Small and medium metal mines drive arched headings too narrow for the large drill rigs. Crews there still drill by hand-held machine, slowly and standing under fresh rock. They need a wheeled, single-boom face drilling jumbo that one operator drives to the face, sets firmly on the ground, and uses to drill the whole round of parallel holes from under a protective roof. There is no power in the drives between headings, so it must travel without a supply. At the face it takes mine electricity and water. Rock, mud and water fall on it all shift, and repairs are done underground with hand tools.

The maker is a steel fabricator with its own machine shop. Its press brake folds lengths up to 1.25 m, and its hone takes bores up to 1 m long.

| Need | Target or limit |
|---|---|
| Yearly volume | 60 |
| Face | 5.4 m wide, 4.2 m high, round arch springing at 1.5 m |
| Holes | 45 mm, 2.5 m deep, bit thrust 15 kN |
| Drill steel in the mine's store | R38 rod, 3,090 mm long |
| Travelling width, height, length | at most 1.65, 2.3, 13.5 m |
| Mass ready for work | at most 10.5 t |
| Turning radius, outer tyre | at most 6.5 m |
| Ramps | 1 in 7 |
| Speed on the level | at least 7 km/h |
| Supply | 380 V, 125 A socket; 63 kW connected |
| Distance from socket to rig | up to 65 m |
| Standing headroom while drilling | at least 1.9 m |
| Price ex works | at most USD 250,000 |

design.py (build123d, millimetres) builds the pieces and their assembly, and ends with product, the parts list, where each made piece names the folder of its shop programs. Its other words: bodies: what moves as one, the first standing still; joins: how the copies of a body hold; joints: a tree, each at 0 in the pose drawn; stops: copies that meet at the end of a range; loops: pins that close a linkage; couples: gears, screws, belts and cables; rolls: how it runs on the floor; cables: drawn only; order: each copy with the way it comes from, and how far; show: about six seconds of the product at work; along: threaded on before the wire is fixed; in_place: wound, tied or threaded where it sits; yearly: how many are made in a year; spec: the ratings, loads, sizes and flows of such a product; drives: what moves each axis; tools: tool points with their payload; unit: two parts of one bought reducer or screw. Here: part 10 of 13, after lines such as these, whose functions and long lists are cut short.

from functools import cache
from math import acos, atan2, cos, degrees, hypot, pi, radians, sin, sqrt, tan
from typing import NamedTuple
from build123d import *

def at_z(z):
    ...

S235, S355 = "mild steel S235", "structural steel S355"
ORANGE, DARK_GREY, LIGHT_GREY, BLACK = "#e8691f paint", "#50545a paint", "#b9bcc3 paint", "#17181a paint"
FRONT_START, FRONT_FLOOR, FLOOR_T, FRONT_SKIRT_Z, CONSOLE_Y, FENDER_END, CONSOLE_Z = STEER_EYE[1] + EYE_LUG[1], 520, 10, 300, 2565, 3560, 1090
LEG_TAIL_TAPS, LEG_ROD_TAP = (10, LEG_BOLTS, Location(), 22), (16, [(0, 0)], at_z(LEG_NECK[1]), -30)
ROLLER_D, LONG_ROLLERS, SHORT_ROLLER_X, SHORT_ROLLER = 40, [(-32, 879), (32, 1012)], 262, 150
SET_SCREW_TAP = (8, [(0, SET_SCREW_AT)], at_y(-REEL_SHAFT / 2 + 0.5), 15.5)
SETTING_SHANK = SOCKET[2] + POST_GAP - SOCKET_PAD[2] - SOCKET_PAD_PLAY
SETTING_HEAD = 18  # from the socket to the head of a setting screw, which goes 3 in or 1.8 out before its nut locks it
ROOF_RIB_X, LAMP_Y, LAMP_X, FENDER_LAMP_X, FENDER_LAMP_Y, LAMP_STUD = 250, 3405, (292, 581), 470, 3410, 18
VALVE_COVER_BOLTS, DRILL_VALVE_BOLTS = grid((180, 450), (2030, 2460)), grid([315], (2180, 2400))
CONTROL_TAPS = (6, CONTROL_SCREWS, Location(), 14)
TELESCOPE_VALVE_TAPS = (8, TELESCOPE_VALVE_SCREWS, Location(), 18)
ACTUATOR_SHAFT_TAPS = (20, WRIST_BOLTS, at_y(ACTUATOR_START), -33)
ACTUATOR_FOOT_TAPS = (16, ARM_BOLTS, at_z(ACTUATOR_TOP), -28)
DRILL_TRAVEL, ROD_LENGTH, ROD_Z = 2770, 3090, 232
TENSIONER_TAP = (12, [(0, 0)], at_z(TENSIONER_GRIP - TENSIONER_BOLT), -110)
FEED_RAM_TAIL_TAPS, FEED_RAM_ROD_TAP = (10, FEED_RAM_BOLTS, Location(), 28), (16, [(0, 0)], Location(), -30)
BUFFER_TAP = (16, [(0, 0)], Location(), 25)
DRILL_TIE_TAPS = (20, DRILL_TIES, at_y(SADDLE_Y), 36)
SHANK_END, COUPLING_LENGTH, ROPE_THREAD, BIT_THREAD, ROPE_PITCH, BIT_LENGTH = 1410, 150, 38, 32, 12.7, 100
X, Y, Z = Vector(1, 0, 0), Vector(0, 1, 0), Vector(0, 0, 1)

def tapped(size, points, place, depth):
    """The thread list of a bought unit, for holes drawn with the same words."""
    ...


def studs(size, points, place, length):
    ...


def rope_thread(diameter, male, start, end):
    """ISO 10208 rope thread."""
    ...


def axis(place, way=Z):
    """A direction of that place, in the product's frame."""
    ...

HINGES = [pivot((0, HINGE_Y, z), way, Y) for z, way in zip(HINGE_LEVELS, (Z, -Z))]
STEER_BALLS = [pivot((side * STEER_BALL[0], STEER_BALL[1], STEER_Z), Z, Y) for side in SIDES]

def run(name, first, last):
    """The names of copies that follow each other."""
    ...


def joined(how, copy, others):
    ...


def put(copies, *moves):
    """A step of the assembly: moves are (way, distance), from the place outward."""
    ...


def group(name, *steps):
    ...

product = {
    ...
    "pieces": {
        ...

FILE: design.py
        "Short roller axle": {"bought": "Short guide roller 40, stainless, on ball bearings", "finish": "steel", "grams": 280, "threads": tapped(10, [(0, 0)], Location(), 24) + tapped(10, [(0, 0)], at_z(SHORT_ROLLER), -24)},
        "Short roller": {"bought": "Short guide roller 40, stainless, on ball bearings", "finish": "stainless steel", "grams": 400},
        "Long roller screw": {"bought": "ISO4762 M10x80", "finish": "zinc steel"},
        "Reel sprocket": {"bought": "sprocket 12B, 21 teeth, with hub", "finish": "steel", "grams": 1200},
        "Sprocket pin": {"bought": "spring pin ISO 8752 13 x 75", "finish": "blackened steel", "grams": 40},
        "Reel chain": {"bought": "roller chain 12B, 52 links", "finish": "blackened steel", "grams": 1200},
        "Reel motor": {"bought": "orbit motor 250 cm3 with relief valves and a 13-tooth sprocket", "finish": BLACK, "grams": 9000},
        "Reel motor shaft": {"bought": "orbit motor 250 cm3 with relief valves and a 13-tooth sprocket", "finish": "steel", "grams": 1700},
        "Case back": {"folder": "case_back", "material": S355, "finish": ORANGE},
        "Case rim": {"folder": "case_rim", "material": S235, "finish": ORANGE},
        "Case cover": {"folder": "case_cover", "material": S355, "finish": ORANGE},
        "Case screw": {"bought": "ISO4762 M10x65", "finish": "zinc steel"},
        "Plug post": {"folder": "plug_post", "material": S235, "finish": ORANGE},
        "Plug hook": {"folder": "plug_hook", "material": S355, "finish": ORANGE},
        "Plug clip": {"bought": "weld-on spring clip 80", "finish": "blackened steel", "grams": 150, "material": "mild steel S235"},
        "Mains plug": {"bought": "plug 125 A, 3P + E, 400 V, IP67", "finish": "#c4c6c4 plastic", "grams": 900},
        "Slip ring housing": {"bought": "slip rings 4 x 160 A, 500 V, with geared cam switch 24 V 6 A, 50 turns", "finish": "#7b7f86 paint", "grams": 10000},
        "Slip ring rotor": {"bought": "slip rings 4 x 160 A, 500 V, with geared cam switch 24 V 6 A, 50 turns", "finish": "copper", "grams": 3000, "threads": tapped(*SET_SCREW_TAP)},
        "Set screw": {"bought": "set screw ISO 4028 M8 x 16, dog point", "finish": "blackened steel", "grams": 4, "threads": studs(8, [(0, 0)], Location(), 12)},
        "Post socket": {"folder": "post_socket", "material": S355, "finish": LIGHT_GREY},
        "Socket foot": {"folder": "socket_foot", "material": S355, "finish": DARK_GREY},
        "Guide screw": {"bought": "pressure screw M16 with dog point", "finish": "#c8b13c steel", "grams": 85, "threads": studs(16, [(0, 0)], at_z(SETTING_HEAD), -SETTING_HEAD - SETTING_SHANK)},
        "Socket pad": {"folder": "socket_pad", "material": "phosphor bronze", "finish": "bronze"},
        "Post pad": {"folder": "post_pad", "material": "acetal (POM)", "finish": "white plastic"},
        "Canopy pin": {"folder": "canopy_pin", "material": "alloy steel 42CrMo4", "finish": "zinc steel"},
        "Pin holder": {"folder": "pin_holder", "material": S355, "finish": LIGHT_GREY},
        "Canopy post": {"folder": "canopy_post", "material": S355, "finish": LIGHT_GREY},
        "Canopy cylinder": {"bought": "hydraulic cylinder 50/40 x 650, 25 MPa, with pilot check valve", "finish": DARK_GREY, "grams": 7500, "threads": tapped(*LEG_TAIL_TAPS)},
        "Canopy cylinder rod": {"bought": "hydraulic cylinder 50/40 x 650, 25 MPa, with pilot check valve", "finish": "chrome", "grams": 15500},
        "Canopy bolt": {"bought": "ISO4017 M16x110", "finish": "zinc steel"},
        "Canopy nut": {"bought": "ISO4032 M16", "finish": "zinc steel"},
        "Roof": {"folder": "roof", "material": S355, "finish": ORANGE},
        "Roof side": {"folder": "roof_side", "material": S355, "finish": ORANGE},
        "Roof back": {"folder": "roof_back", "material": S355, "finish": ORANGE},
        "Roof front": {"folder": "roof_front", "material": S355, "finish": ORANGE},
        "Roof rib": {"folder": "roof_rib", "material": S355, "finish": LIGHT_GREY},
        "Roof beam": {"folder": "roof_beam", "material": S355, "finish": LIGHT_GREY},
        "Lamp bar": {"folder": "lamp_bar", "material": S235, "finish": LIGHT_GREY},
        "Work lamp": {"bought": "LED work lamp 24 V 40 W", "finish": "black plastic", "grams": 800, "threads": studs(10, [(0, 0)], Location(), -LAMP_STUD)},
        "Seat": {"bought": "suspension seat with lap belt", "finish": "black plastic", "grams": 22000},
        "Pedal": {"bought": "pilot pedal valve, for the travel pump and for the brakes", "finish": BLACK, "grams": 2500},
        "Steering unit": {"bought": "hydrostatic steering unit 630 cm3 with wheel", "finish": BLACK, "grams": 7900},
        "Steering wheel": {"bought": "hydrostatic steering unit 630 cm3 with wheel", "finish": "black plastic", "grams": 1000},
        "Lever valves": {"bought": "lever valve bank, 8 sections with main and port reliefs for the boom, and a detented pilot section for the feed", "finish": BLACK, "grams": 16000},
        "Console hoop": {"folder": "console_hoop", "material": S235, "finish": BLACK},
        "Valve cover base": {"folder": "valve_cover_base", "material": S235, "finish": BLACK},
        "Valve cover side": {"folder": "valve_cover_side", "material": S235, "finish": BLACK},
        "Valve cover top": {"folder": "valve_cover_top", "material": "stainless steel 304", "finish": "stainless steel"},
        "Control panel": {"bought": "control panel with pilot levers and gauges for drilling, and 24 V switches for jacks, canopy, reel, parking brake and motors", "finish": BLACK, "grams": 5900, "threads": tapped(*CONTROL_TAPS)},
        "Drilling valve block": {"bought": "manifold for percussion, rotation, feed and anti-jamming", "finish": "#26282c paint", "grams": 38000, "threads": tapped(12, DRILL_VALVE_BOLTS, at_z(FRONT_FLOOR + 15), 22)},
        "Extinguisher bracket": {"bought": "vehicle bracket with a spring clip, for a 4 kg extinguisher", "finish": "#9a9da3 paint", "grams": 1200},
        "Extinguisher": {"bought": "powder extinguisher 4 kg", "finish": "#c8202c paint", "grams": 6200},
        "Outer boom tube": {"folder": "outer_boom_tube", "material": S355, "finish": ORANGE},
        "Boom cover": {"folder": "boom_cover", "material": S235, "finish": ORANGE},
        "Telescope valve": {"bought": "twin load-holding valve for pipe mounting, four ports M14 x 1.5", "finish": "zinc steel", "grams": 1450, "threads": tapped(*TELESCOPE_VALVE_TAPS)},
        "Inner boom tube": {"folder": "inner_boom_tube", "material": S355, "finish": "#8f9499 paint"},
        "Boom end plate": {"folder": "boom_end_plate", "material": S355, "finish": ORANGE},
        "Mouth pad": {"folder": "mouth_pad", "material": "phosphor bronze", "finish": "bronze"},
        "Tail pad": {"folder": "tail_pad", "material": "phosphor bronze", "finish": "bronze"},
        "Pad shim": {"folder": "pad_shim", "material": "stainless steel 304", "finish": "stainless steel"},
        "Pad washer": {"bought": "thick washer DIN 7349 M8", "finish": "zinc steel", "grams": 9},
        "Mouth collar": {"folder": "mouth_collar", "material": S355, "finish": ORANGE},
        "Tail pad screw": {"bought": "ISO10642 M8x25", "finish": "zinc steel"},
        "Boom gusset": {"folder": "boom_gusset", "material": S355, "finish": ORANGE},
        "Boom yoke": {"folder": "boom_yoke", "material": S355, "finish": ORANGE},
        "Hose bulkhead": {"folder": "hose_bulkhead", "material": S355, "finish": ORANGE},
        "Head side": {"folder": "head_side", "material": S355, "finish": ORANGE},
        "Head lug": {"folder": "head_lug", "material": S355, "finish": ORANGE},
        "Head deck": {"folder": "head_deck", "material": S355, "finish": ORANGE},
        "Head block": {"folder": "head_block", "material": S355, "finish": ORANGE},
        "Head rib": {"folder": "head_rib", "material": S355, "finish": ORANGE},
        "Head wall": {"folder": "head_wall", "material": S355, "finish": ORANGE},
        "Guard rail": {"folder": "guard_rail", "material": S235, "finish": ORANGE},
        "Guard bar": {"folder": "guard_bar", "material": S235, "finish": ORANGE},
        "Hose hanger": {"folder": "hose_hanger", "material": S355, "finish": ORANGE},
        "Wrist plate": {"folder": "wrist_plate", "material": S355, "finish": ORANGE},
        "Wrist rib": {"folder": "wrist_rib", "material": S355, "finish": ORANGE},
        "Roll actuator shaft": {"bought": "helical rotary actuator 10.2 kN m, 360 degrees, with twin counterbalance valves", "finish": "#8a8d92 paint", "grams": 45000, "threads": tapped(*ACTUATOR_SHAFT_TAPS)},
        "Roll actuator housing": {"bought": "helical rotary actuator 10.2 kN m, 360 degrees, with twin counterbalance valves", "finish": "#6c6f75 paint", "grams": 85000, "threads": tapped(*ACTUATOR_FOOT_TAPS)},
        "Actuator screw": {"bought": "ISO4762 M20x80", "finish": "zinc steel"},
        "Arm base": {"folder": "arm_base", "material": S355, "finish": ORANGE},
        "Arm side": {"folder": "arm_side", "material": S355, "finish": ORANGE},
        "Dump sleeve": {"folder": "dump_sleeve", "material": S355, "finish": ORANGE},
        "Arm web": {"folder": "arm_web", "material": S355, "finish": ORANGE},
        "Arm floor": {"folder": "arm_floor", "material": S355, "finish": ORANGE},
        "Arm end": {"folder": "arm_end", "material": S355, "finish": ORANGE},
        "Arm gusset": {"folder": "arm_gusset", "material": S355, "finish": ORANGE},
        "Holder boss": {"folder": "holder_boss", "material": S355, "finish": ORANGE},
        "Holder side": {"folder": "holder_side", "material": S355, "finish": ORANGE},
        "Holder deck": {"folder": "holder_deck", "material": S355, "finish": ORANGE},
        "Holder cover": {"folder": "holder_cover", "material": S355, "finish": ORANGE},
        "Holder end": {"folder": "holder_end", "material": S355, "finish": ORANGE},
        "Feed beam": {"folder": "feed_beam", "material": "aluminium 6061-T6", "finish": "aluminium"},
        "Rail strip": {"folder": "rail_strip", "material": "stainless steel 304", "finish": "stainless steel"},
        "Short slide": {"folder": "short_slide", "material": "aluminium 6061-T6", "finish": "aluminium"},
        "Drill carriage": {"folder": "drill_carriage", "material": "aluminium 6061-T6", "finish": "aluminium"},
        "Vee pad": {"folder": "vee_pad", "material": "acetal (POM)", "finish": "black plastic"},
        "Vee shim": {"folder": "vee_shim", "material": "stainless steel 304", "finish": "stainless steel"},
        "Vee screw": {"bought": "ISO4762 M8x35", "finish": "zinc steel"},
        "Rope anchor": {"folder": "rope_anchor", "material": S355, "finish": "zinc steel"},
        "End sheave": {"folder": "end_sheave", "material": "steel C45", "finish": "blackened steel"},
        "Block sheave": {"folder": "block_sheave", "material": "steel C45", "finish": "blackened steel"},
        "Beam end plate": {"folder": "beam_end_plate", "material": S355, "finish": ORANGE},
        "Sheave cover half": {"folder": "sheave_cover_half", "material": S235, "finish": ORANGE},
        "Nose cheek": {"folder": "nose_cheek", "material": S355, "finish": "#a9adb3 paint"},
        "Nose plate": {"folder": "nose_plate", "material": S355, "finish": ORANGE},
        "Nose pad": {"bought": "rubber buffer 125 x 55 with an M16 insert", "finish": "black rubber", "grams": 1600, "threads": tapped(*BUFFER_TAP)},
        "Rod guide": {"folder": "rod_guide", "material": "PA6", "finish": "#d9731f plastic"},
        "Guide base": {"folder": "guide_base", "material": S355, "finish": ORANGE},
        "Idler axle": {"folder": "idler_axle", "material": S355, "finish": "steel"},
        "Guide stand": {"folder": "guide_stand", "material": S355, "finish": ORANGE},
        "Block cheek": {"folder": "block_cheek", "material": S355, "finish": DARK_GREY},
        "Block bridge": {"folder": "block_bridge", "material": S355, "finish": DARK_GREY},
        "Block shoe": {"folder": "block_shoe", "material": "acetal (POM)", "finish": "white plastic"},
        "Shoe screw": {"bought": "ISO10642 M8x35", "finish": "zinc steel"},
        "Feed cylinder": {"bought": "hydraulic cylinder 63/40 x 1385, 25 MPa", "finish": DARK_GREY, "grams": 17400, "threads": tapped(*FEED_RAM_TAIL_TAPS)},
        "Feed cylinder rod": {"bought": "hydraulic cylinder 63/40 x 1385, 25 MPa", "finish": "chrome", "grams": 15000, "threads": tapped(*FEED_RAM_ROD_TAP)},
        "Rope tensioner": {"bought": "swaged rope socket with an M12 thread 110 deep, for 10 mm rope", "finish": "zinc steel", "grams": 380, "threads": tapped(*TENSIONER_TAP)},
        "Tensioner bolt": {"bought": "ISO4017 M12x130", "finish": "zinc steel"},
        "Tensioner nut": {"bought": "ISO4032 M12", "finish": "zinc steel"},
        "Extension bracket": {"folder": "extension_bracket", "material": S355, "finish": ORANGE},
        "Nut bar": {"folder": "nut_bar", "material": S355, "finish": "zinc steel"},
        "Extension bracket screw": {"bought": "ISO4017 M12x45", "finish": "zinc steel"},
        "Drum plate": {"folder": "drum_plate", "material": S355, "finish": "#b4b7bc paint"},
        "Drum axle": {"folder": "drum_axle", "material": S355, "finish": "steel"},
        "Hose drum": {"folder": "hose_drum", "material": S235, "finish": BLACK},
        "Drum flange": {"folder": "drum_flange", "material": S235, "finish": BLACK},
        "Drum hub": {"folder": "drum_hub", "material": S235, "finish": BLACK},
        "Tie bar": {"folder": "tie_bar", "material": S235, "finish": ORANGE},
        "Tie spacer": {"folder": "tie_spacer", "material": S235, "finish": ORANGE},
        "Saddle base": {"folder": "saddle_base", "material": S355, "finish": ORANGE},
        "Saddle ring": {"folder": "saddle_ring", "material": S355, "finish": ORANGE},
        "Hose clamp plate": {"folder": "hose_clamp_plate", "material": S355, "finish": ORANGE},
        "Beam bulkhead": {"folder": "beam_bulkhead", "material": S355, "finish": ORANGE},
        "Bulkhead stay": {"folder": "bulkhead_stay", "material": S355, "finish": ORANGE},
        "Large union": {"bought": "weld-in bulkhead union ISO 8434-1, 22L", "finish": "zinc steel", "material": S235, "grams": 330},
        "Small union": {"bought": "weld-in bulkhead union ISO 8434-1, 15L", "finish": "zinc steel", "material": S235, "grams": 210},
        "Bulkhead foot": {"folder": "bulkhead_foot", "material": S355, "finish": ORANGE},
        "Rock drill": {"bought": "hydraulic rock drill 18 kW, 57 Hz, with rotation motor 780 N m and R38 shank", "finish": "#2a2c30 paint", "grams": 136000, "threads": tapped(*DRILL_TIE_TAPS)},
        "Drill shank": {"bought": "hydraulic rock drill 18 kW, 57 Hz, with rotation motor 780 N m and R38 shank", "finish": "steel", "grams": 4100, "threads": rope_thread(ROPE_THREAD, True, SHANK_END - COUPLING_LENGTH / 2, SHANK_END)},
        "Coupling sleeve": {"bought": "coupling sleeve R38", "finish": "steel", "grams": 1430, "threads": rope_thread(ROPE_THREAD, False, -COUPLING_LENGTH / 2, COUPLING_LENGTH / 2)},
        "Drill rod": {"bought": "drifter rod R38, hexagon 35, R32, 3090 long, with flushing hole", "finish": "steel", "grams": 24000, "threads": rope_thread(ROPE_THREAD, True, 0, 85) + rope_thread(BIT_THREAD, True, ROD_LENGTH - 70, ROD_LENGTH)},
        "Drill bit": {"bought": "button bit 45, R32", "finish": "#b99a3c paint", "grams": 610, "threads": rope_thread(BIT_THREAD, False, -65, 0)},
    },
    "bodies": {
        "rear frame": ["Rear side-1"],  # and all that is not listed below
        "rear axle": ["Rear axle-1"],
        "drive shaft": ["Axle pinion-1", "Drop box wheel-1", "Rear shaft-1", *run("Bolt M10x25", 1, 8), *run("Bolt M10x25", 13, 16), "Cardan yoke-1"],
        "right rear wheel": ["Wheel hub-1", "Wheel rim-1", "Tyre-1", *run("Wheel nut", 1, 8)],
        "left rear wheel": ["Wheel hub-2", "Wheel rim-2", "Tyre-2", *run("Wheel nut", 9, 16)],
        "travel rotor": ["Drop box pinion-1", "Travel motor shaft-1"],
        "right steering barrel": [
            "Steering barrel-1", "Barrel cap 80-1", "Ball eye-1", "Head ring 80-1", "Eye bearing ring-1", "Gland 80-1", "Gland ring 80-1", "Rod seal 80-1", "Wiper 80-1",
        ],
        "right steering rod": ["Steering rod-1", "Rod eye-1", "Eye bush-1", "Piston O-ring-1", "Piston 80-1", "Piston seal 80-1", "Screw M20x60-1"],
        "left steering barrel": [
            "Steering barrel-2", "Barrel cap 80-2", "Ball eye-2", "Head ring 80-2", "Eye bearing ring-2", "Gland 80-2", "Gland ring 80-2", "Rod seal 80-2", "Wiper 80-2",
        ],
        "left steering rod": ["Steering rod-2", "Rod eye-2", "Eye bush-2", "Piston O-ring-2", "Piston 80-2", "Piston seal 80-2", "Screw M20x60-2"],
        "front frame": [
            "Front side-1", "Front side-2", "Front bulkhead-1", "Hinge tongue-1", "Hinge tongue-2", *run("Frame lug", 5, 8), "Floor bearer-1", "Cross wall-4", "Axle seat-1",
            "Axle seat-2", "Boom plate-1", *run("Boom plate rib", 1, 3), "Swing stop-1", "Root swing lug-1", "Root swing lug-2", *run("Root lug", 1, 4), "Jack housing-1", "Jack housing-2",
            "Housing end-1", "Housing end-2", "Front floor-1", "Post socket-1", "Post socket-2", "Socket foot-1", "Socket foot-2", "Right front skirt-1",
            "Left front skirt-1", "Cab wall-1", "Hinge gusset-1", "Hinge gusset-2", "Console-1", "Console hoop-1", "Front fender-1", "Front fender-2", "Mudguard-1",
            "Mudguard-2", "Front fender side-1", "Front fender side-2", "Main bush-1", "Main bush-2", "Centre bearing-1", "Bolt M12x30-1", "Bolt M12x30-2",
            "Front axle-1", *run("Bolt M16x50", 13, 20), "Tramming valve block-1", *run("Bolt M8x30", 1, 12), "Hatch-1", "Hatch-2", *run("Bolt M8x16", 1, 8),
            "Eye pin-3", "Eye pin-4", *run("Grease nipple", 5, 7), "Pin cap-3", "Pin cap-4", "Pin screw-5", "Pin screw-6", "Pin screw-9", "Beam cylinder-1", "Beam cylinder-2",
            *run("Screw M10x35", 1, 4), "Valve cover base-1", "Valve cover side-1", "Valve cover side-2", "Valve cover top-1", "Drilling valve block-1",
            "Bolt M12x30-17", "Bolt M12x30-18", "Seat-1", "Pedal-1", "Extinguisher bracket-1", *run("Bolt M10x25", 39, 52), "Extinguisher-1", "Lever valves-1",
            "Steering unit-1", *run("Foot bolt", 5, 12), *run("Nut M10", 4, 7), "Stop button-2", "Work lamp-1", "Work lamp-2", "Nut M10-8", "Nut M10-9",
            "Canopy cylinder-1", "Canopy cylinder-2", *run("Guide screw", 1, 16), "Root pin-1", "Root pin cap-1", *run("Pin stop", 5, 7), *run("Frame chord", 1, 4),
            "Housing collar-1", "Housing collar-2", *run("Lock lug", 1, 2), *run("Thrust washer", 1, 2), *run("Swivel bush", 1, 4), "Control panel-1", *run("Button screw", 21, 24),
            "Pedal-2",
            *run("Hinge shim", 1, 2), "Footwell-1", *run("Footwell side", 1, 2), "Hose grommet-1", "Hose duct-1", *run("Hose duct side", 1, 2), *run("Button screw", 17, 20),
            *run("Socket pad", 1, 8), *run("Canopy nut", 3, 18), *run("Pin holder", 1, 2), *run("Canopy pin", 1, 2), *run("Linch pin", 3, 4),
        ],
        "front shaft": ["Front shaft-1", "Axle pinion-2", *run("Bolt M10x25", 9, 12), *run("Bolt M10x25", 17, 20), "Cardan yoke-2"],
        "right front wheel": ["Wheel hub-3", "Wheel rim-3", "Tyre-3", *run("Wheel nut", 17, 24)],
        "left front wheel": ["Wheel hub-4", "Wheel rim-4", "Tyre-4", *run("Wheel nut", 25, 32)],
        "rear cross": ["Cardan cross-1"],
        "cardan sleeve": ["Cardan sleeve-1"],
        "cardan stub": ["Cardan stub-1"],
        "front cross": ["Cardan cross-2"],
        "right jack beam": [
            "Beam cylinder rod-1", "Jack post-1", "Jack beam-1", "Jack shelf-1", "Jack gusset-1", "Jack gusset-2", "Pin screw-7", "Jack barrel-3", "Jack flange-3",
            "Barrel cap 100-3", "Head ring 100-3", *run("Bolt M16x40", 9, 12), "Holding valve-3", "Gland 100-3", "Gland ring 100-3", "Rod seal 100-3", "Wiper 100-3",
            "Pin cap-5",
        ],
        "left jack beam": [
            "Beam cylinder rod-2", "Jack post-2", "Jack beam-2", "Jack shelf-2", "Jack gusset-3", "Jack gusset-4", "Pin screw-8", "Jack barrel-4", "Jack flange-4",
            "Barrel cap 100-4", "Head ring 100-4", *run("Bolt M16x40", 13, 16), "Holding valve-4", "Gland 100-4", "Gland ring 100-4", "Rod seal 100-4", "Wiper 100-4",
            "Pin cap-6",
        ],
        "right rear jack": ["Jack rod-1", "Jack ball-1", "Piston O-ring 100-1", "Piston 100-1", "Piston seal 100-1", "Screw M20x60-3"],
        "left rear jack": ["Jack rod-2", "Jack ball-2", "Piston O-ring 100-2", "Piston 100-2", "Piston seal 100-2", "Screw M20x60-4"],
        "right front jack": ["Jack rod-3", "Jack ball-3", "Piston O-ring 100-3", "Piston 100-3", "Piston seal 100-3", "Screw M20x60-5"],
        "left front jack": ["Jack rod-4", "Jack ball-4", "Piston O-ring 100-4", "Piston 100-4", "Piston seal 100-4", "Screw M20x60-6"],
        "right rear foot": ["Jack foot-1", "Foot keeper-1", *run("Screw M10x45", 1, 3)],
        "left rear foot": ["Jack foot-2", "Foot keeper-2", *run("Screw M10x45", 4, 6)],
        "right front foot": ["Front jack foot-1", "Foot keeper-3", *run("Screw M10x45", 7, 9)],
        "left front foot": ["Front jack foot-2", "Foot keeper-4", *run("Screw M10x45", 10, 12)],
        "door": ["Cabinet door-1", "Earth stud-3", "Hinge leaf-1", "Hinge leaf-2", "Latch housing-1", "Latch housing-2", "Latch nut-2", "Latch nut-3"],
        "lower latch": ["Latch knob-1", "Latch cam-1", "Button screw-1"],
        "upper latch": ["Latch knob-2", "Latch cam-2", "Button screw-2"],
        "reel": [
            "Reel shaft-1", "Reel disc-1", "Reel disc-2", "Reel drum-1", "Reel rim-1", "Reel rim-2", *run("Reel spoke", 1, 12), "Hub disc-1", "Pillow block ring-1",
            "Pillow block ring-2", "Slip ring rotor-1", "Set screw-1", "Reel sprocket-1", "Sprocket pin-1", "Cable coil-1", "Cable clamp-1", "Screw M10x45-13",
            "Screw M10x45-14",
        ],
        "reel rotor": ["Reel motor shaft-1"],
        "lower roller": ["Long roller-1"],
        "upper roller": ["Long roller-2"],
        "right roller": ["Short roller-1"],
        "left roller": ["Short roller-2"],
        "steering wheel": ["Steering wheel-1"],
        "canopy": [
            "Canopy cylinder rod-1", "Canopy cylinder rod-2", "Roof-1", "Roof side-1", "Roof side-2", "Roof back-1", "Roof front-1", "Roof beam-1", *run("Roof rib", 1, 4),
            "Lamp bar-1", "Canopy post-1", "Canopy post-2", *run("Work lamp", 3, 6), *run("Nut M10", 10, 13), "Canopy bolt-1", "Canopy bolt-2", "Canopy nut-1",
            "Canopy nut-2",
            *run("Post pad", 1, 8),
        ],
        "root link": ["Root link-1", *run("Root bush", 1, 2), *run("Link bush", 1, 2)],
        "boom": [
            "Outer boom tube-1", "Pin boss-1", "Pin boss-2", "Boom end plate-1", "Main lug-1", "Main lug-2", "Boom gusset-1", "Boom gusset-2", "Boom yoke-1", "Long lug-1",
            "Long lug-2", "Hose bulkhead-1", "Mouth collar-1", "Telescope barrel-1", "Barrel cap 80-3", "Ball eye-3", "Head ring 80-3", "Eye bearing ring-3",
            *run("Eye bearing ball", 3, 5), "Steady gland-1", "Gland ring 80-3", "Rod seal 80-3", "Wiper 80-3", "Boss pin-1", "Grease nipple-8", "Grease nipple-18",
            "Grease nipple-20", "Grease nipple-22", "Pin cap-7", "Pin cap-9", "Pin cap-10", "Pin screw-10", "Pin screw-12", "Pin screw-14", "Pin screw-16",
            "Telescope valve-1", *run("Mouth pad", 1, 4), *run("Pad washer", 1, 16), *run("Bolt M8x30", 13, 28), "Eye pin-5", "Eye pin-6", "Main pin-1",
            "Main pin cap-3", "Pin stop-8", "Pin stop-10", "Pin stop-12", "Pin stop-14", *run("Pad shim", 5, 8), *run("Grease nipple", 9, 16), "Boom cover-1",
            *run("Bolt M8x16", 11, 30),
            *run("Bolt M8x16", 31, 32),
        ],
        "inner boom": [
            "Telescope rod-1", "Rod eye-3", "Eye bush-3", "Piston O-ring-3", "Piston 80-3", "Piston seal 80-3", "Screw M20x60-7", "Inner boom tube-1", "Head side-1",
            "Head side-2", "Pin boss-3", "Pin boss-4", "Boom end plate-2", "Main lug-3", "Main lug-4", "Head block-1", "Head deck-1", "Head rib-1", "Head rib-2",
            *run("Head lug", 1, 4), "Head wall-1", "Guard rail-1", "Guard bar-1", "Guard bar-2", "Hose hanger-1", *run("Tail pad", 1, 4), *run("Tail pad screw", 1, 16),
            "Boss pin-2", "Grease nipple-17", "Grease nipple-25", "Grease nipple-27", "Grease nipple-29", "Pin cap-8", "Pin cap-11", "Pin cap-13", "Pin screw-11",
            "Pin screw-17", "Pin screw-19", "Pin screw-21", "Eye bearing ball-6", "Eye bearing ball-7", "Eye pin-7", "Eye pin-9", "Main pin-2", "Main pin cap-4",
            "Pin stop-9", "Pin stop-15", "Pin stop-17", "Pin stop-19", *run("Pad shim", 1, 4),
        ],
        "right boom barrel": [
            "Boom barrel-1", "Barrel cap 100-5", "Ball eye-4", "Head ring 100-5", "Eye bearing ring-4", "Gland 100-5", "Gland ring 100-5", "Rod seal 100-5", "Wiper 100-5",
            "Holding valve-5",
        ],
        "right boom rod": ["Boom rod-1", "Boom rod eye-1", "Link bush-3", "Piston O-ring 100-5", "Piston 100-5", "Piston seal 100-5", "Screw M20x60-8"],
        "right root swivel": [
            "Root swivel-1", "Root eye pin-1", "Grease nipple-19", "Main pin cap-7", "Pin screw-13", "Pin stop-11", "Root swivel pin-1", "Set screw-2", "Grease nipple-23", "Screw M10x35-5",
        ],
        "left boom barrel": [
            "Boom barrel-2", "Barrel cap 100-6", "Ball eye-5", "Head ring 100-6", "Eye bearing ring-5", "Gland 100-6", "Gland ring 100-6", "Rod seal 100-6", "Wiper 100-6",
            "Holding valve-6",
        ],
        "left boom rod": ["Boom rod-2", "Boom rod eye-2", "Link bush-4", "Piston O-ring 100-6", "Piston 100-6", "Piston seal 100-6", "Screw M20x60-9"],
        "left root swivel": [
            "Root swivel-2", "Root eye pin-2", "Grease nipple-21", "Main pin cap-8", "Pin screw-15", "Pin stop-13", "Root swivel pin-2", "Set screw-3", "Grease nipple-24",
            "Screw M10x35-6",
        ],
        "right wrist barrel": [
            "Wrist barrel-1", "Barrel cap 100-7", "Ball eye-6", "Head ring 100-7", "Eye bearing ring-6", "Gland 100-7", "Gland ring 100-7", "Rod seal 100-7",
            "Wiper 100-7", "Holding valve-7",
        ],
        "right wrist rod": ["Wrist rod-1", "Rod eye-4", "Eye bush-4", "Piston O-ring 100-7", "Piston 100-7", "Piston seal 100-7", "Screw M20x60-10"],
        "right wrist swivel": [
            "Swivel-1", "Eye pin-8", "Grease nipple-26", "Pin cap-12", "Pin screw-18", "Pin stop-16", "Swivel pin-1", "Set screw-4", "Grease nipple-31",
            "Screw M10x25-7",
        ],
        "left wrist barrel": [
            "Wrist barrel-2", "Barrel cap 100-8", "Ball eye-7", "Head ring 100-8", "Eye bearing ring-7", "Gland 100-8", "Gland ring 100-8", "Rod seal 100-8",
            "Wiper 100-8", "Holding valve-8",
        ],
        "left wrist rod": ["Wrist rod-2", "Rod eye-5", "Eye bush-5", "Piston O-ring 100-8", "Piston 100-8", "Piston seal 100-8", "Screw M20x60-11"],
        "left wrist swivel": [
            "Swivel-2", "Eye pin-10", "Grease nipple-28", "Pin cap-14", "Pin screw-20", "Pin stop-18", "Swivel pin-2", "Set screw-5", "Grease nipple-32",
            "Screw M10x25-8",
        ],
        "wrist link": ["Cross link-1", *run("Link bush", 5, 8), "Thrust washer-3", "Thrust washer-4"],
        "wrist": [
            "Wrist plate-1", "Swing lug-1", "Swing lug-2", *run("Wrist lug", 1, 4), "Wrist rib-1", "Wrist rib-2", "Roll actuator shaft-1",
            *run("Actuator screw", 1, 6), "Swing pin-1", "Grease nipple-30", "Main pin cap-5", "Pin screw-22", "Pin stop-20", *run("Swivel bush", 5, 8),
        ],
        "roll arm": [
            "Roll actuator housing-1", "Arm base-1", "Arm side-1", "Arm side-2", "Arm floor-1", "Arm web-1", "Arm end-1", "Dump sleeve-1", "Pin boss-5", "Pin boss-6",
            "Arm gusset-1", "Arm gusset-2", "Hose hanger-2", "Main bush-3", "Main bush-4", *run("Screw M16x40", 3, 8), "Eye bearing ball-8", "Boss pin-3", "Grease nipple-34",
            "Pin cap-15", "Pin screw-24", "Pin stop-22",
        ],
        "holder": [
            "Holder deck-1", "Holder deck-2", "Holder side-1", "Holder side-2", "Holder boss-1", "Holder boss-2", *run("Pin boss", 7, 10), "Holder cover-1",
            "Holder end-1", "Short slide-1", "Short slide-2", *run("Vee pad", 1, 4), *run("Vee screw", 1, 8), *run("Screw M12x40", 3, 10), "Main pin-3", "Grease nipple-33",
            "Grease nipple-35", "Grease nipple-36", "Main pin cap-6", "Pin screw-23", "Pin screw-25", "Pin screw-26", "Boss pin-4", "Boss pin-5", "Pin cap-16",
            "Pin cap-17", "Extension rod-1", "Rod eye-7", "Eye bush-7", "Piston O-ring-5", "Piston 80-5", "Piston seal 80-5", "Screw M20x60-13", "Pin stop-21",
            "Pin stop-23", "Pin stop-24",
            *run("Vee shim", 1, 4),
        ],
        "dump barrel": [
            "Dump barrel-1", "Barrel cap 80-4", "Ball eye-8", "Head ring 80-4", "Eye bearing ring-8", "Gland 80-3", "Gland ring 80-4", "Rod seal 80-4", "Wiper 80-4",
            "Holding valve-9",
        ],
        "dump rod": ["Dump rod-1", "Rod eye-6", "Eye bush-6", "Piston O-ring-4", "Piston 80-4", "Piston seal 80-4", "Screw M20x60-12"],
        "beam": [
            "Extension barrel-1", "Barrel cap 80-5", "Ball eye-9", "Head ring 80-5", "Eye bearing ring-9", "Eye bearing ball-9", "Gland 80-4", "Gland ring 80-5",
            "Rod seal 80-5", "Wiper 80-5", "Holding valve-10", "Feed beam-1", "Nut bar-1", "Nut bar-2", *run("Rail strip", 1, 8), "Block shoe-1", "Block shoe-2",
            *run("Shoe screw", 1, 4), "Bulkhead foot-1", "Beam bulkhead-1", *run("Screw M10x25", 9, 16), "Beam end plate-1", "Beam end plate-2", "Nose cheek-1",
            "Nose cheek-2", "Nose plate-1", "Feed cylinder-1", *run("Screw M10x45", 15, 24), *run("Eye pin", 13, 15), *run("Grease nipple", 39, 41),
            *run("Pin cap", 22, 24), *run("Pin screw", 29, 31), "Nose pad-1", "Bolt M16x40-21", "Rod guide-2", "Screw M10x35-17", "Screw M10x35-18",
            *run("Long lug", 3, 4), "Sheave cover half-1", "Sheave cover half-2", *run("Bolt M8x16", 33, 36), "Extension bracket-1",
            *run("Extension bracket screw", 1, 4), *run("Pin stop", 27, 29), "Rope tensioner-1", "Rope tensioner-3", "Rope tensioner-4", "Rope tensioner-2", "Tensioner bolt-1", "Tensioner bolt-3", "Tensioner bolt-4", "Tensioner bolt-2", "Tensioner nut-1", "Tensioner nut-3", "Tensioner nut-4", "Tensioner nut-2",
            *run("Bulkhead stay", 1, 2), *run("Nose cheek", 3, 4), *run("Large union", 3, 4), *run("Small union", 5, 8),
        ],
        "carriage": [
            "Drill carriage-1", *run("Vee pad", 5, 8), *run("Vee screw", 9, 16), "Rope anchor-1", "Rope anchor-2", *run("Screw M10x35", 7, 10), "Saddle base-1",
            "Saddle ring-1", "Hose clamp plate-1", *run("Screw M12x40", 11, 18), "Rock drill-1", "Screw M20x60-14", "Screw M20x60-15", "Screw M12x40-19",
            "Screw M12x40-20",
            *run("Vee shim", 5, 8),
            "Bolt M8x30-29", *run("Large union", 1, 2), *run("Small union", 1, 4),
        ],
        "drill steel": ["Drill shank-1", "Coupling sleeve-1", "Drill rod-1", "Drill bit-1"],
        "drum slide": [
            "Short slide-3", "Short slide-4", *run("Vee pad", 9, 12), *run("Vee screw", 17, 24), "Drum plate-1", "Drum axle-1", *run("Screw M12x40", 21, 24), "Pin cap-18",
            "Grease screw-1", "Grease screw-2", "Guide base-1", "Guide stand-1", "Idler axle-1", "Pin cap-19", *run("Bolt M12x30", 19, 22), "Rod guide-1",
            "Screw M10x35-11", "Screw M10x35-12", "Tie spacer-1", "Tie spacer-2", "Tie bar-1", *run("Screw M10x35", 13, 16),
            *run("Vee shim", 9, 12),
        ],
        "hose drum": ["Hose drum-1", "Hose drum-2", *run("Drum flange", 1, 3), "Drum hub-1", "Eye bush-8", "Eye bush-9"],
        "idler": ["Block sheave-1", "Eye bush-10"],
        "sheave block": [
            "Feed cylinder rod-1", "Block bridge-1", "Block cheek-1", "Block cheek-2", "Screw M16x40-9", "Block shoe-3", "Block shoe-4", *run("Shoe screw", 5, 8),
            "Eye pin-11", "Eye pin-12", "Grease nipple-37", "Grease nipple-38", "Pin cap-20", "Pin cap-21", "Pin screw-27", "Pin screw-28", "Pin stop-25", "Pin stop-26",
        ],
        "return sheave": ["Block sheave-2", "Eye bush-11"],
        "feed sheave": ["Block sheave-3", "Eye bush-12"],
        "front sheave": ["End sheave-1", "Eye bush-13"],
        "rear sheave": ["End sheave-2", "Eye bush-14"],
    },
    "joins": [
        *joined("weld", "Rear side-1", [
            *run("Cross wall", 1, 3), "Rear bulkhead-1", "Motor deck-1", "Engine floor-1", "Tail plate-1", "Side floor-1", "Jack wall-1", "Right rear fender-1",
            "Side tank floor-1", "Side tank shell-1", "Side tank end-1",
        ]),
        *joined("weld", "Rear side-2", [
            *run("Cross wall", 1, 3), "Rear bulkhead-1", "Motor deck-1", "Engine floor-1", "Tail plate-1", "Side floor-2", "Jack wall-2", "Left rear fender-1",
            "Side tank floor-2", "Side tank shell-2", "Side tank end-2",
        ]),
        ["Cross wall-1", "Motor deck-1", "weld"],
        ["Cross wall-2", "Motor deck-1", "weld"],

        *joined("weld", "Cross wall-3", [*run("Frame lug", 1, 4), "Motor deck-1"]),
        *joined("weld", "Rear bulkhead-1", [*run("Hinge fork", 1, 4), "Motor deck-1"]),
        *joined("weld", "Motor deck-1", ["Right rear fender-1", "Left rear fender-1", "Side tank end-1", "Side tank end-2", "Earth stud-1"]),
        ["Engine floor-1", "Tail plate-1", "weld"],
        *joined("weld", "Tail plate-1", ["Side floor-1", "Side floor-2", "Hood post-1", "Hood post-3"]),
        *joined("weld", "Side floor-1", ["Jack wall-1", "Hood post-1", "Hood post-2"]),
        *joined("weld", "Side floor-2", ["Jack wall-2", "Hood post-3", "Hood post-4"]),
        *joined("weld", "Right rear fender-1", ["Fender lip-1", "Side tank floor-1", "Side tank shell-1"]),
        *joined("weld", "Left rear fender-1", ["Fender lip-2", "Side tank floor-2", "Side tank shell-2"]),
        *joined("weld", "Side tank floor-1", ["Side tank shell-1", "Side tank end-1"]),
        *joined("weld", "Side tank floor-2", ["Side tank shell-2", "Side tank end-2"]),
        *joined("weld", "Side tank shell-1", ["Side tank end-1", "Tray leg-1", "Tray leg-2", "Short hood post-1", "Filler cap-1"]),
        *joined("weld", "Side tank shell-2", ["Side tank end-2", "Short hood post-2", "Filler cap-2"]),
        ["Tray leg-1", "Compressor tray-1", "weld"],
        ["Tray leg-2", "Compressor tray-1", "weld"],
        *joined("weld", "Hood post-1", ["Hood rail-1", "Filter bracket-1"]),
        *joined("weld", "Hood post-2", ["Hood rail-1", "Cleaner bracket-1"]),
        ["Hood post-3", "Hood rail-2", "weld"],
        ["Hood post-4", "Hood rail-2", "weld"],
        ["Short hood post-1", "Hood rail-1", "weld"],
        ["Short hood post-2", "Hood rail-2", "weld"],
        *joined("weld", "Tank leg-1", ["Rear side-2", "Motor deck-1", "Side tank shell-2"]),
        ["Tail wall-1", "Radiator guard-1", "weld"],
        *joined("weld", "Steering barrel-1", ["Barrel cap 80-1", "Head ring 80-1"]),
        ["Barrel cap 80-1", "Ball eye-1", "weld"],
        ["Steering rod-1", "Rod eye-1", "weld"],
        *joined("weld", "Steering barrel-2", ["Barrel cap 80-2", "Head ring 80-2"]),
        ["Barrel cap 80-2", "Ball eye-2", "weld"],
        ["Steering rod-2", "Rod eye-2", "weld"],
        *joined("weld", "Front side-1", [
            "Front bulkhead-1", "Floor bearer-1", "Cross wall-4", "Axle seat-1", "Boom plate-1", *run("Boom plate rib", 1, 3), "Jack housing-1", "Front floor-1",
            "Socket foot-1", "Front fender-1", "Mudguard-1",
        ]),
        *joined("weld", "Front side-2", [
            "Front bulkhead-1", "Floor bearer-1", "Cross wall-4", "Axle seat-2", "Boom plate-1", *run("Boom plate rib", 1, 3), "Jack housing-1", "Front floor-1",
            "Socket foot-2", "Front fender-2", "Mudguard-2",
        ]),
        *joined("weld", "Front bulkhead-1", [
            "Hinge tongue-1", "Hinge tongue-2", *run("Frame lug", 5, 8), "Front floor-1", "Right front skirt-1", "Left front skirt-1", "Cab wall-1",
        ]),
        *joined("weld", "Boom plate-1", [*run("Boom plate rib", 1, 3), "Swing stop-1", "Root swing lug-1", "Root swing lug-2", *run("Root lug", 1, 4), "Jack housing-1"]),
        *joined("weld", "Jack housing-1", ["Jack housing-2", "Housing end-1"]),
        ["Jack housing-2", "Housing end-2", "weld"],
        *[join for k in (1, 2) for join in joined("weld", f"Housing collar-{k}", [f"Front side-{k}", "Boom plate-1", "Jack housing-1", "Jack housing-2"])],
        *[join for k in (1, 2) for join in joined("weld", f"Front side-{k}", [f"Frame chord-{k}", f"Frame chord-{k + 2}"])],
        *joined("weld", "Front floor-1", ["Frame chord-3", "Frame chord-4"]),
        *joined("weld", "Front bulkhead-1", run("Lock lug", 1, 2)),
        ["Floor bearer-1", "Front floor-1", "weld"],
        *joined("weld", "Footwell-1", ["Console-1", "Front floor-1", "Footwell side-1", "Footwell side-2"]),
        *joined("weld", "Console-1", run("Footwell side", 1, 2)),
        *[[f"Post socket-{k}", f"Pin holder-{k}", "weld"] for k in (1, 2)],
        *joined("weld", "Front floor-1", [
            "Post socket-1", "Post socket-2", "Right front skirt-1", "Left front skirt-1", "Cab wall-1", "Hinge gusset-1", "Hinge gusset-2", "Console-1",
        ]),
        *joined("weld", "Post socket-1", ["Socket foot-1", "Front fender-1"]),
        *joined("weld", "Post socket-2", ["Socket foot-2", "Front fender-2"]),
        ["Right front skirt-1", "Front fender side-1", "weld"],
        ["Left front skirt-1", "Front fender side-2", "weld"],
        *joined("weld", "Cab wall-1", ["Hinge gusset-1", "Hinge gusset-2"]),
        *joined("weld", "Console-1", ["Console hoop-1", "Front fender-1", "Front fender-2"]),
        *joined("weld", "Front fender-1", ["Mudguard-1", "Front fender side-1"]),
        *joined("weld", "Front fender-2", ["Mudguard-2", "Front fender side-2"]),
        ["Mudguard-1", "Front fender side-1", "weld"],
        ["Mudguard-2", "Front fender side-2", "weld"],
        *joined("weld", "Jack post-1", ["Jack beam-1", "Jack shelf-1", "Jack gusset-1", "Jack gusset-2"]),
        *joined("weld", "Jack shelf-1", ["Jack gusset-1", "Jack gusset-2"]),
        *joined("weld", "Jack post-2", ["Jack beam-2", "Jack shelf-2", "Jack gusset-3", "Jack gusset-4"]),
        *joined("weld", "Jack shelf-2", ["Jack gusset-3", "Jack gusset-4"]),
        *joined("weld", "Jack barrel-1", ["Jack flange-1", "Barrel cap 100-1", "Head ring 100-1"]),
        ["Jack rod-1", "Jack ball-1", "weld"],
        *joined("weld", "Jack barrel-2", ["Jack flange-2", "Barrel cap 100-2", "Head ring 100-2"]),
        ["Jack rod-2", "Jack ball-2", "weld"],
        *joined("weld", "Jack barrel-3", ["Jack flange-3", "Barrel cap 100-3", "Head ring 100-3"]),
        ["Jack rod-3", "Jack ball-3", "weld"],
        *joined("weld", "Jack barrel-4", ["Jack flange-4", "Barrel cap 100-4", "Head ring 100-4"]),
        ["Jack rod-4", "Jack ball-4", "weld"],
        *joined("weld", "Oil tank shell-1", ["Oil tank floor-1", "Oil tank end-1", "Oil tank end-2", "Filler cap-3", *run("Tank stub", 1, 3)]),
        *joined("weld", "Oil tank floor-1", ["Oil tank end-1", "Oil tank end-2", *run("Oil tank foot", 1, 3), "Drain boss-1"]),
        *[[f"Oil tank end-{k}", f"Tank stub-{k + 3}", "weld"] for k in (1, 2)],
        *joined("weld", "Cabinet shell-1", ["Cabinet floor-1", "Cabinet top-1", "Door frame-1", "Earth stud-2"]),
        ["Cabinet floor-1", "Door frame-1", "weld"],
        ["Cabinet top-1", "Door frame-1", "weld"],
        ["Filler hood half-1", "Front hood half-1", "weld"],
        *joined("weld", "Stand column-1", ["Bearing seat-1", "Stand strut-1", "Guide arm-1", "Guide arm-2"]),
        ["Stand strut-1", "Stand foot-1", "weld"],
        ["Guide arm-1", "Guide head-1", "weld"],
        ["Guide arm-2", "Guide head-1", "weld"],
        ["Guide head-1", "Guide cap-1", "weld"],
        *joined("weld", "Stand column-2", ["Bearing seat-2", "Stand strut-2", "Guide arm-3", "Guide arm-4"]),
        ["Stand strut-2", "Stand foot-2", "weld"],
        ["Guide arm-3", "Guide head-2", "weld"],
        ["Guide arm-4", "Guide head-2", "weld"],
        ["Guide head-2", "Guide cap-2", "weld"],
        *joined("weld", "Reel shaft-1", ["Reel disc-1", "Reel disc-2", "Hub disc-1"]),
        *joined("weld", "Reel disc-1", ["Reel drum-1", *run("Reel spoke", 1, 6)]),
        ["Reel drum-1", "Reel disc-2", "weld"],
        *joined("weld", "Reel disc-2", run("Reel spoke", 7, 12)),
        ["Reel spoke-1", "Hub disc-1", "weld"],
        ["Reel spoke-2", "Hub disc-1", "weld"],
        ["Reel spoke-3", "Hub disc-1", "weld"],
        ["Reel spoke-4", "Hub disc-1", "weld"],
        ["Reel spoke-5", "Hub disc-1", "weld"],
        ["Reel spoke-6", "Hub disc-1", "weld"],
        *joined("weld", "Reel rim-1", run("Reel spoke", 1, 6)),
        *joined("weld", "Reel rim-2", run("Reel spoke", 7, 12)),
        ["Case back-1", "Plug post-1", "weld"],
        ["Plug post-1", "Plug hook-1", "weld"],
        ["Plug hook-1", "Plug clip-1", "weld"],
        *joined("weld", "Case cover-1", ["Case rim-1", "Case rim-2"]),
        ["Case rim-1", "Case rim-2", "weld"],
        *joined("weld", "Valve cover base-1", ["Valve cover side-1", "Valve cover side-2"]),
        ["Valve cover side-1", "Valve cover top-1", "weld"],
        ["Valve cover side-2", "Valve cover top-1", "weld"],
        *joined("weld", "Roof-1", ["Roof side-1", "Roof side-2", "Roof back-1", "Roof front-1", "Roof beam-1", *run("Roof rib", 1, 4)]),
        *joined("weld", "Roof side-1", ["Roof back-1", "Roof front-1", "Roof beam-1", "Lamp bar-1"]),
        *joined("weld", "Roof side-2", ["Roof back-1", "Roof front-1", "Roof beam-1", "Lamp bar-1"]),
        *joined("weld", "Roof front-1", ["Roof rib-1", "Roof rib-3", "Lamp bar-1"]),
        *joined("weld", "Roof beam-1", [*run("Roof rib", 1, 4), "Canopy post-1", "Canopy post-2"]),
        ["Roof rib-1", "Lamp bar-1", "weld"],
        ["Roof rib-3", "Lamp bar-1", "weld"],
        *joined("weld", "Outer boom tube-1", [
            "Pin boss-1", "Pin boss-2", "Boom end plate-1", "Boom gusset-1", "Boom gusset-2", "Boom yoke-1", "Hose bulkhead-1", "Mouth collar-1",
        ]),
        *joined("weld", "Boom end plate-1", ["Main lug-1", "Main lug-2"]),
        ["Boom gusset-1", "Boom yoke-1", "weld"],
        ["Boom gusset-2", "Boom yoke-1", "weld"],
        *joined("weld", "Boom yoke-1", ["Long lug-1", "Long lug-2"]),
        *joined("weld", "Telescope barrel-1", ["Barrel cap 80-3", "Head ring 80-3"]),
        ["Barrel cap 80-3", "Ball eye-3", "weld"],
        ["Telescope rod-1", "Rod eye-3", "weld"],
        *joined("weld", "Inner boom tube-1", ["Head side-1", "Head side-2", "Pin boss-3", "Pin boss-4", "Boom end plate-2", "Head block-1", "Hose hanger-1"]),
        *joined("weld", "Head side-1", ["Pin boss-3", "Boom end plate-2"]),
        *joined("weld", "Head side-2", ["Pin boss-4", "Boom end plate-2"]),
        *joined("weld", "Boom end plate-2", ["Main lug-3", "Main lug-4", "Head block-1"]),
        ["Head block-1", "Head deck-1", "weld"],
        *joined("weld", "Head deck-1", ["Head rib-1", "Head rib-2", *run("Head lug", 1, 4), "Head wall-1"]),
        *joined("weld", "Head rib-1", ["Head wall-1", "Guard rail-1", "Guard bar-1"]),
        *joined("weld", "Head rib-2", ["Head wall-1", "Guard rail-1", "Guard bar-2"]),
        ["Head wall-1", "Guard rail-1", "weld"],
        *joined("weld", "Guard rail-1", ["Guard bar-1", "Guard bar-2"]),
        *joined("weld", "Boom barrel-1", ["Barrel cap 100-5", "Head ring 100-5"]),
        ["Barrel cap 100-5", "Ball eye-4", "weld"],
        ["Boom rod-1", "Boom rod eye-1", "weld"],
        *joined("weld", "Boom barrel-2", ["Barrel cap 100-6", "Head ring 100-6"]),
        ["Barrel cap 100-6", "Ball eye-5", "weld"],
        ["Boom rod-2", "Boom rod eye-2", "weld"],
        *joined("weld", "Wrist barrel-1", ["Barrel cap 100-7", "Head ring 100-7"]),
        ["Barrel cap 100-7", "Ball eye-6", "weld"],
        ["Wrist rod-1", "Rod eye-4", "weld"],
        *joined("weld", "Wrist barrel-2", ["Barrel cap 100-8", "Head ring 100-8"]),
        ["Barrel cap 100-8", "Ball eye-7", "weld"],
        ["Wrist rod-2", "Rod eye-5", "weld"],
        *joined("weld", "Wrist plate-1", ["Swing lug-1", "Swing lug-2", *run("Wrist lug", 1, 4), "Wrist rib-1", "Wrist rib-2"]),
        ["Wrist lug-2", "Wrist rib-1", "weld"],
        ["Wrist lug-4", "Wrist rib-2", "weld"],
        *joined("weld", "Arm base-1", ["Arm side-1", "Arm side-2", "Arm gusset-1", "Arm gusset-2"]),
        ["Arm gusset-2", "Hose hanger-2", "weld"],
        *joined("weld", "Arm side-1", ["Arm floor-1", "Arm web-1", "Arm end-1", "Dump sleeve-1", "Pin boss-5"]),
        *joined("weld", "Arm side-2", ["Arm floor-1", "Arm web-1", "Arm end-1", "Dump sleeve-1", "Pin boss-6"]),
        ["Arm floor-1", "Arm end-1", "weld"],
        ["Arm web-1", "Arm end-1", "weld"],
        *joined("weld", "Holder deck-1", ["Holder side-1", "Holder side-2", "Holder cover-1"]),
        *joined("weld", "Holder deck-2", ["Holder side-1", "Holder side-2", "Holder cover-1"]),
        *joined("weld", "Holder side-1", ["Holder boss-1", "Pin boss-7", "Pin boss-9", "Holder cover-1", "Holder end-1"]),
        *joined("weld", "Holder side-2", ["Holder boss-2", "Pin boss-8", "Pin boss-10", "Holder cover-1", "Holder end-1"]),
        *joined("weld", "Dump barrel-1", ["Barrel cap 80-4", "Head ring 80-4"]),
        ["Barrel cap 80-4", "Ball eye-8", "weld"],
        ["Dump rod-1", "Rod eye-6", "weld"],
        *joined("weld", "Extension barrel-1", ["Barrel cap 80-5", "Head ring 80-5"]),
        ["Barrel cap 80-5", "Ball eye-9", "weld"],
        ["Extension rod-1", "Rod eye-7", "weld"],
        *joined("weld", "Saddle base-1", ["Saddle ring-1", "Hose clamp plate-1"]),
        ["Drum plate-1", "Drum axle-1", "weld"],
        *joined("weld", "Hose drum-1", ["Drum flange-1", "Drum flange-2"]),
        *joined("weld", "Hose drum-2", ["Drum flange-2", "Drum flange-3"]),
        *joined("weld", "Drum hub-1", run("Drum flange", 1, 3)),
        *joined("weld", "Guide base-1", ["Guide stand-1", "Idler axle-1"]),
        ["Bulkhead foot-1", "Beam bulkhead-1", "weld"],
        *joined("weld", "Hose clamp plate-1", [*run("Large union", 1, 2), *run("Small union", 1, 4)]),
        *joined("weld", "Beam bulkhead-1", [*run("Large union", 3, 4), *run("Small union", 5, 8)]),
        *joined("weld", "Tie bar-1", run("Tie spacer", 1, 2)),
        *[[stay, plate, "weld"] for stay in run("Bulkhead stay", 1, 2) for plate in ("Bulkhead foot-1", "Beam bulkhead-1")],
        *joined("weld", "Oil tank shell-1", run("Oil tank baffle", 1, 2)),
        *joined("weld", "Hose duct-1", run("Hose duct side", 1, 2)),
        *joined("weld", "Beam end plate-1", ["Nose cheek-1", "Nose cheek-2"]),
        ["Nose cheek-1", "Nose plate-1", "weld"],
        ["Nose cheek-2", "Nose plate-1", "weld"],
        *joined("weld", "Block bridge-1", ["Block cheek-1", "Block cheek-2"]),
        *joined("weld", "Beam end plate-2", ["Nose cheek-3", "Nose cheek-4"]),
        ["Sheave cover half-1", "Sheave cover half-2", "weld"],
        *joined("weld", "Extension bracket-1", ["Long lug-3", "Long lug-4"]),
        ["Frame lug-2", "Pin stop-1", "weld"],
        ["Frame lug-4", "Pin stop-2", "weld"],
        ["Hinge fork-2", "Pin stop-3", "weld"],
        ["Hinge fork-4", "Pin stop-4", "weld"],
        ["Frame lug-6", "Pin stop-5", "weld"],
        ["Frame lug-8", "Pin stop-6", "weld"],
        ["Root swing lug-1", "Pin stop-7", "weld"],
        ["Pin boss-2", "Pin stop-8", "weld"],
        ["Pin boss-4", "Pin stop-9", "weld"],
        ["Boom gusset-1", "Pin stop-10", "weld"],
        ["Root swivel-1", "Pin stop-11", "weld"],
        ["Boom gusset-2", "Pin stop-12", "weld"],
        ["Root swivel-2", "Pin stop-13", "weld"],
        ["Main lug-2", "Pin stop-14", "weld"],
        ["Head lug-2", "Pin stop-15", "weld"],
        ["Swivel-1", "Pin stop-16", "weld"],
        ["Head lug-4", "Pin stop-17", "weld"],
        ["Swivel-2", "Pin stop-18", "weld"],
        ["Main lug-4", "Pin stop-19", "weld"],
        ["Swing lug-2", "Pin stop-20", "weld"],
        ["Holder boss-2", "Pin stop-21", "weld"],
        ["Pin boss-6", "Pin stop-22", "weld"],
        ["Pin boss-8", "Pin stop-23", "weld"],
        ["Pin boss-10", "Pin stop-24", "weld"],
        ["Block cheek-2", "Pin stop-25", "weld"],
        ["Block cheek-2", "Pin stop-26", "weld"],
        ["Nose cheek-2", "Pin stop-27", "weld"],
        ["Nose cheek-4", "Pin stop-28", "weld"],
        ["Long lug-4", "Pin stop-29", "weld"],
        ["Ball eye-1", "Eye bearing ring-1", "press"],
        ["Rod eye-1", "Eye bush-1", "press"],
        ["Ball eye-2", "Eye bearing ring-2", "press"],
        ["Rod eye-2", "Eye bush-2", "press"],
        ["Hinge tongue-1", "Main bush-1", "press"],
        ["Hinge tongue-2", "Main bush-2", "press"],
        ["Oil tank end-1", "Oil switch-1", "press"],
        ["Oil tank end-2", "Oil switch-2", "press"],
        ["Door frame-1", "Door gasket-1", "glue"],
        *joined("weld", "Cabinet door-1", ["Earth stud-3", "Hinge leaf-1", "Hinge leaf-2"]),
        *joined("weld", "Door frame-1", ["Hinge post-1", "Hinge post-2"]),
        ["Gauge panel-1", "Gauge dial-1", "press"],
        ["Engine-1", "Exhaust pipe-1", "press"],
        *joined("press", "Reel shaft-1", ["Pillow block ring-1", "Pillow block ring-2"]),
        ["Reel sprocket-1", "Sprocket pin-1", "press"],
        ["Plug clip-1", "Mains plug-1", "clamp"],
        ["Extinguisher bracket-1", "Extinguisher-1", "clamp"],
        *joined("press", "Root link-1", [*run("Root bush", 1, 2), *run("Link bush", 1, 2)]),
        ["Ball eye-3", "Eye bearing ring-3", "press"],
        ["Rod eye-3", "Eye bush-3", "press"],
        ["Ball eye-4", "Eye bearing ring-4", "press"],
        ["Boom rod eye-1", "Link bush-3", "press"],
        ["Ball eye-5", "Eye bearing ring-5", "press"],
        ["Boom rod eye-2", "Link bush-4", "press"],
        ["Ball eye-6", "Eye bearing ring-6", "press"],
        ["Rod eye-4", "Eye bush-4", "press"],
        ["Ball eye-7", "Eye bearing ring-7", "press"],
        ["Rod eye-5", "Eye bush-5", "press"],
        *joined("press", "Cross link-1", run("Link bush", 5, 8)),
        *joined("press", "Dump sleeve-1", ["Main bush-3", "Main bush-4"]),
        ["Ball eye-8", "Eye bearing ring-8", "press"],
        ["Rod eye-6", "Eye bush-6", "press"],
        ["Ball eye-9", "Eye bearing ring-9", "press"],
        ["Rod eye-7", "Eye bush-7", "press"],
        ["Block sheave-1", "Eye bush-10", "press"],
        ["Block sheave-2", "Eye bush-11", "press"],
        ["Block sheave-3", "Eye bush-12", "press"],
        ["End sheave-1", "Eye bush-13", "press"],
        ["End sheave-2", "Eye bush-14", "press"],
        *joined("press", "Drum hub-1", ["Eye bush-8", "Eye bush-9"]),
        *[[lug, bush, "press"] for lug, bush in zip(run("Root lug", 1, 4) + run("Wrist lug", 1, 4), run("Swivel bush", 1, 8))],
        ["Cab wall-1", "Hose grommet-1", "glue"],
        *[[f"Canopy post-{1 + k // 4}", pad, "press"] for k, pad in enumerate(run("Post pad", 1, 8))],
        ["Lock bar-1", "Hinge fork-3", "rests"],
        *[[pin, "Hinge fork-4", "rests"] for pin in run("Lock pin", 1, 2)],
        *[[f"Canopy pin-{k}", f"Pin holder-{k}", "rests"] for k in (1, 2)],
        *[[pin, linch, "clamp"] for pin, linch in zip([*run("Lock pin", 1, 2), *run("Canopy pin", 1, 2)], run("Linch pin", 1, 4))],
    ],
    "order": [
        group(
            "rear frame",
            {"put": ["Rear side-1"]},
            put(["Rear side-2"], (-X, 20)),
            put(run("Cross wall", 1, 3), (Z, 480)),
            put(run("Frame lug", 1, 4), (Y, 20)),
            put(["Rear bulkhead-1"], (Y, 20)),
            put(run("Hinge fork", 1, 4), (Y, 20)),
            put(["Motor deck-1"], (Z, 40)),
            put(["Engine floor-1"], (-Z, 170)),
            put(["Tail plate-1"], (-Y, 20)),
            put(["Side floor-1", "Side floor-2"], (Z, 230)),
            put(["Jack wall-1"], (X, 360)),
            put(["Jack wall-2"], (-X, 360)),
            put(["Right rear fender-1"], (X, 20)),
            put(["Left rear fender-1"], (-X, 20)),
            put(["Fender lip-1"], (X, 20)),
            put(["Fender lip-2"], (-X, 20)),
            put(["Side tank floor-1", "Side tank floor-2"], (-Z, 70)),
            put(["Side tank shell-1"], (X, 370)),
            put(["Side tank shell-2"], (-X, 370)),
            put(["Side tank end-1"], (X, 370)),
            put(["Side tank end-2"], (-X, 370)),
            put(["Tray leg-1", "Tray leg-2"], (Z, 30)),
            put(["Compressor tray-1"], (Z, 140)),
            put(run("Hood post", 1, 4), (Z, 20)),
            put(["Short hood post-1", "Short hood post-2"], (Z, 20)),
            put(["Hood rail-1", "Hood rail-2"], (Z, 20)),
            put(["Filter bracket-1"], (X, 20)),
            put(["Cleaner bracket-1"], (X, 20)),
            put(["Tank leg-1"], (-X, 400)),
            put(["Pin stop-1"], (axis(STEER_BALLS[0], -Z), 30)),
            put(["Pin stop-2"], (axis(STEER_BALLS[1], -Z), 30)),
            put(["Pin stop-3"], (axis(HINGES[0], -Z), 30)),
            put(["Pin stop-4"], (axis(HINGES[1], -Z), 30)),
        ),
        {"put": ["@rear frame"]},
        put(["Filler cap-1"], (Z, 20), (X, 100)),
        put(["Filler cap-2"], (Z, 40)),
        put(["Earth stud-1"], (Z, 20)),
        put(["Rear axle-1", "Axle pinion-1", "Wheel hub-1", "Wheel hub-2", "Axle bearer-1", "Axle bearer-2"], (-Z, 310)),
        put(run("Bolt M16x50", 1, 4), (Y, 60), (-Z, 20)),
        put(["Bolt M16x50-5", "Bolt M16x50-7"], (-Y, 60), (Z, 20)),
        put(["Bolt M16x50-6", "Bolt M16x50-8"], (-Y, 70)),
        group(
            "drop box",
            {"put": ["Drop box-1", "Drop box wheel-1", "Drop box pinion-1"]},
            put(["Travel motor-1", "Travel motor shaft-1"], (-Y, 130)),
            put(["Screw M16x40-1", "Screw M16x40-2"], (-Y, 45), (Z, 110)),
        ),
        put(["@drop box"], (-Y, 160), (-Z, 20)),
        put(run("Bolt M16x50", 9, 12), (Y, 180)),
        put(["Rear shaft-1"], (-Z, 220)),
        put(["Bolt M10x25-1", "Bolt M10x25-2"], (Y, 30), (-Z, 60)),
        put(["Bolt M10x25-3", "Bolt M10x25-4"], (Y, 30), (Z, 160), (-Y, 640)),
        put(["Bolt M10x25-5", "Bolt M10x25-6"], (-Y, 30), (-Z, 60)),
        put(["Bolt M10x25-7"], (-Y, 30), (-X, 60), (-Z, 20)),
        put(["Bolt M10x25-8"], (-Y, 30), (X, 60), (-Z, 20)),
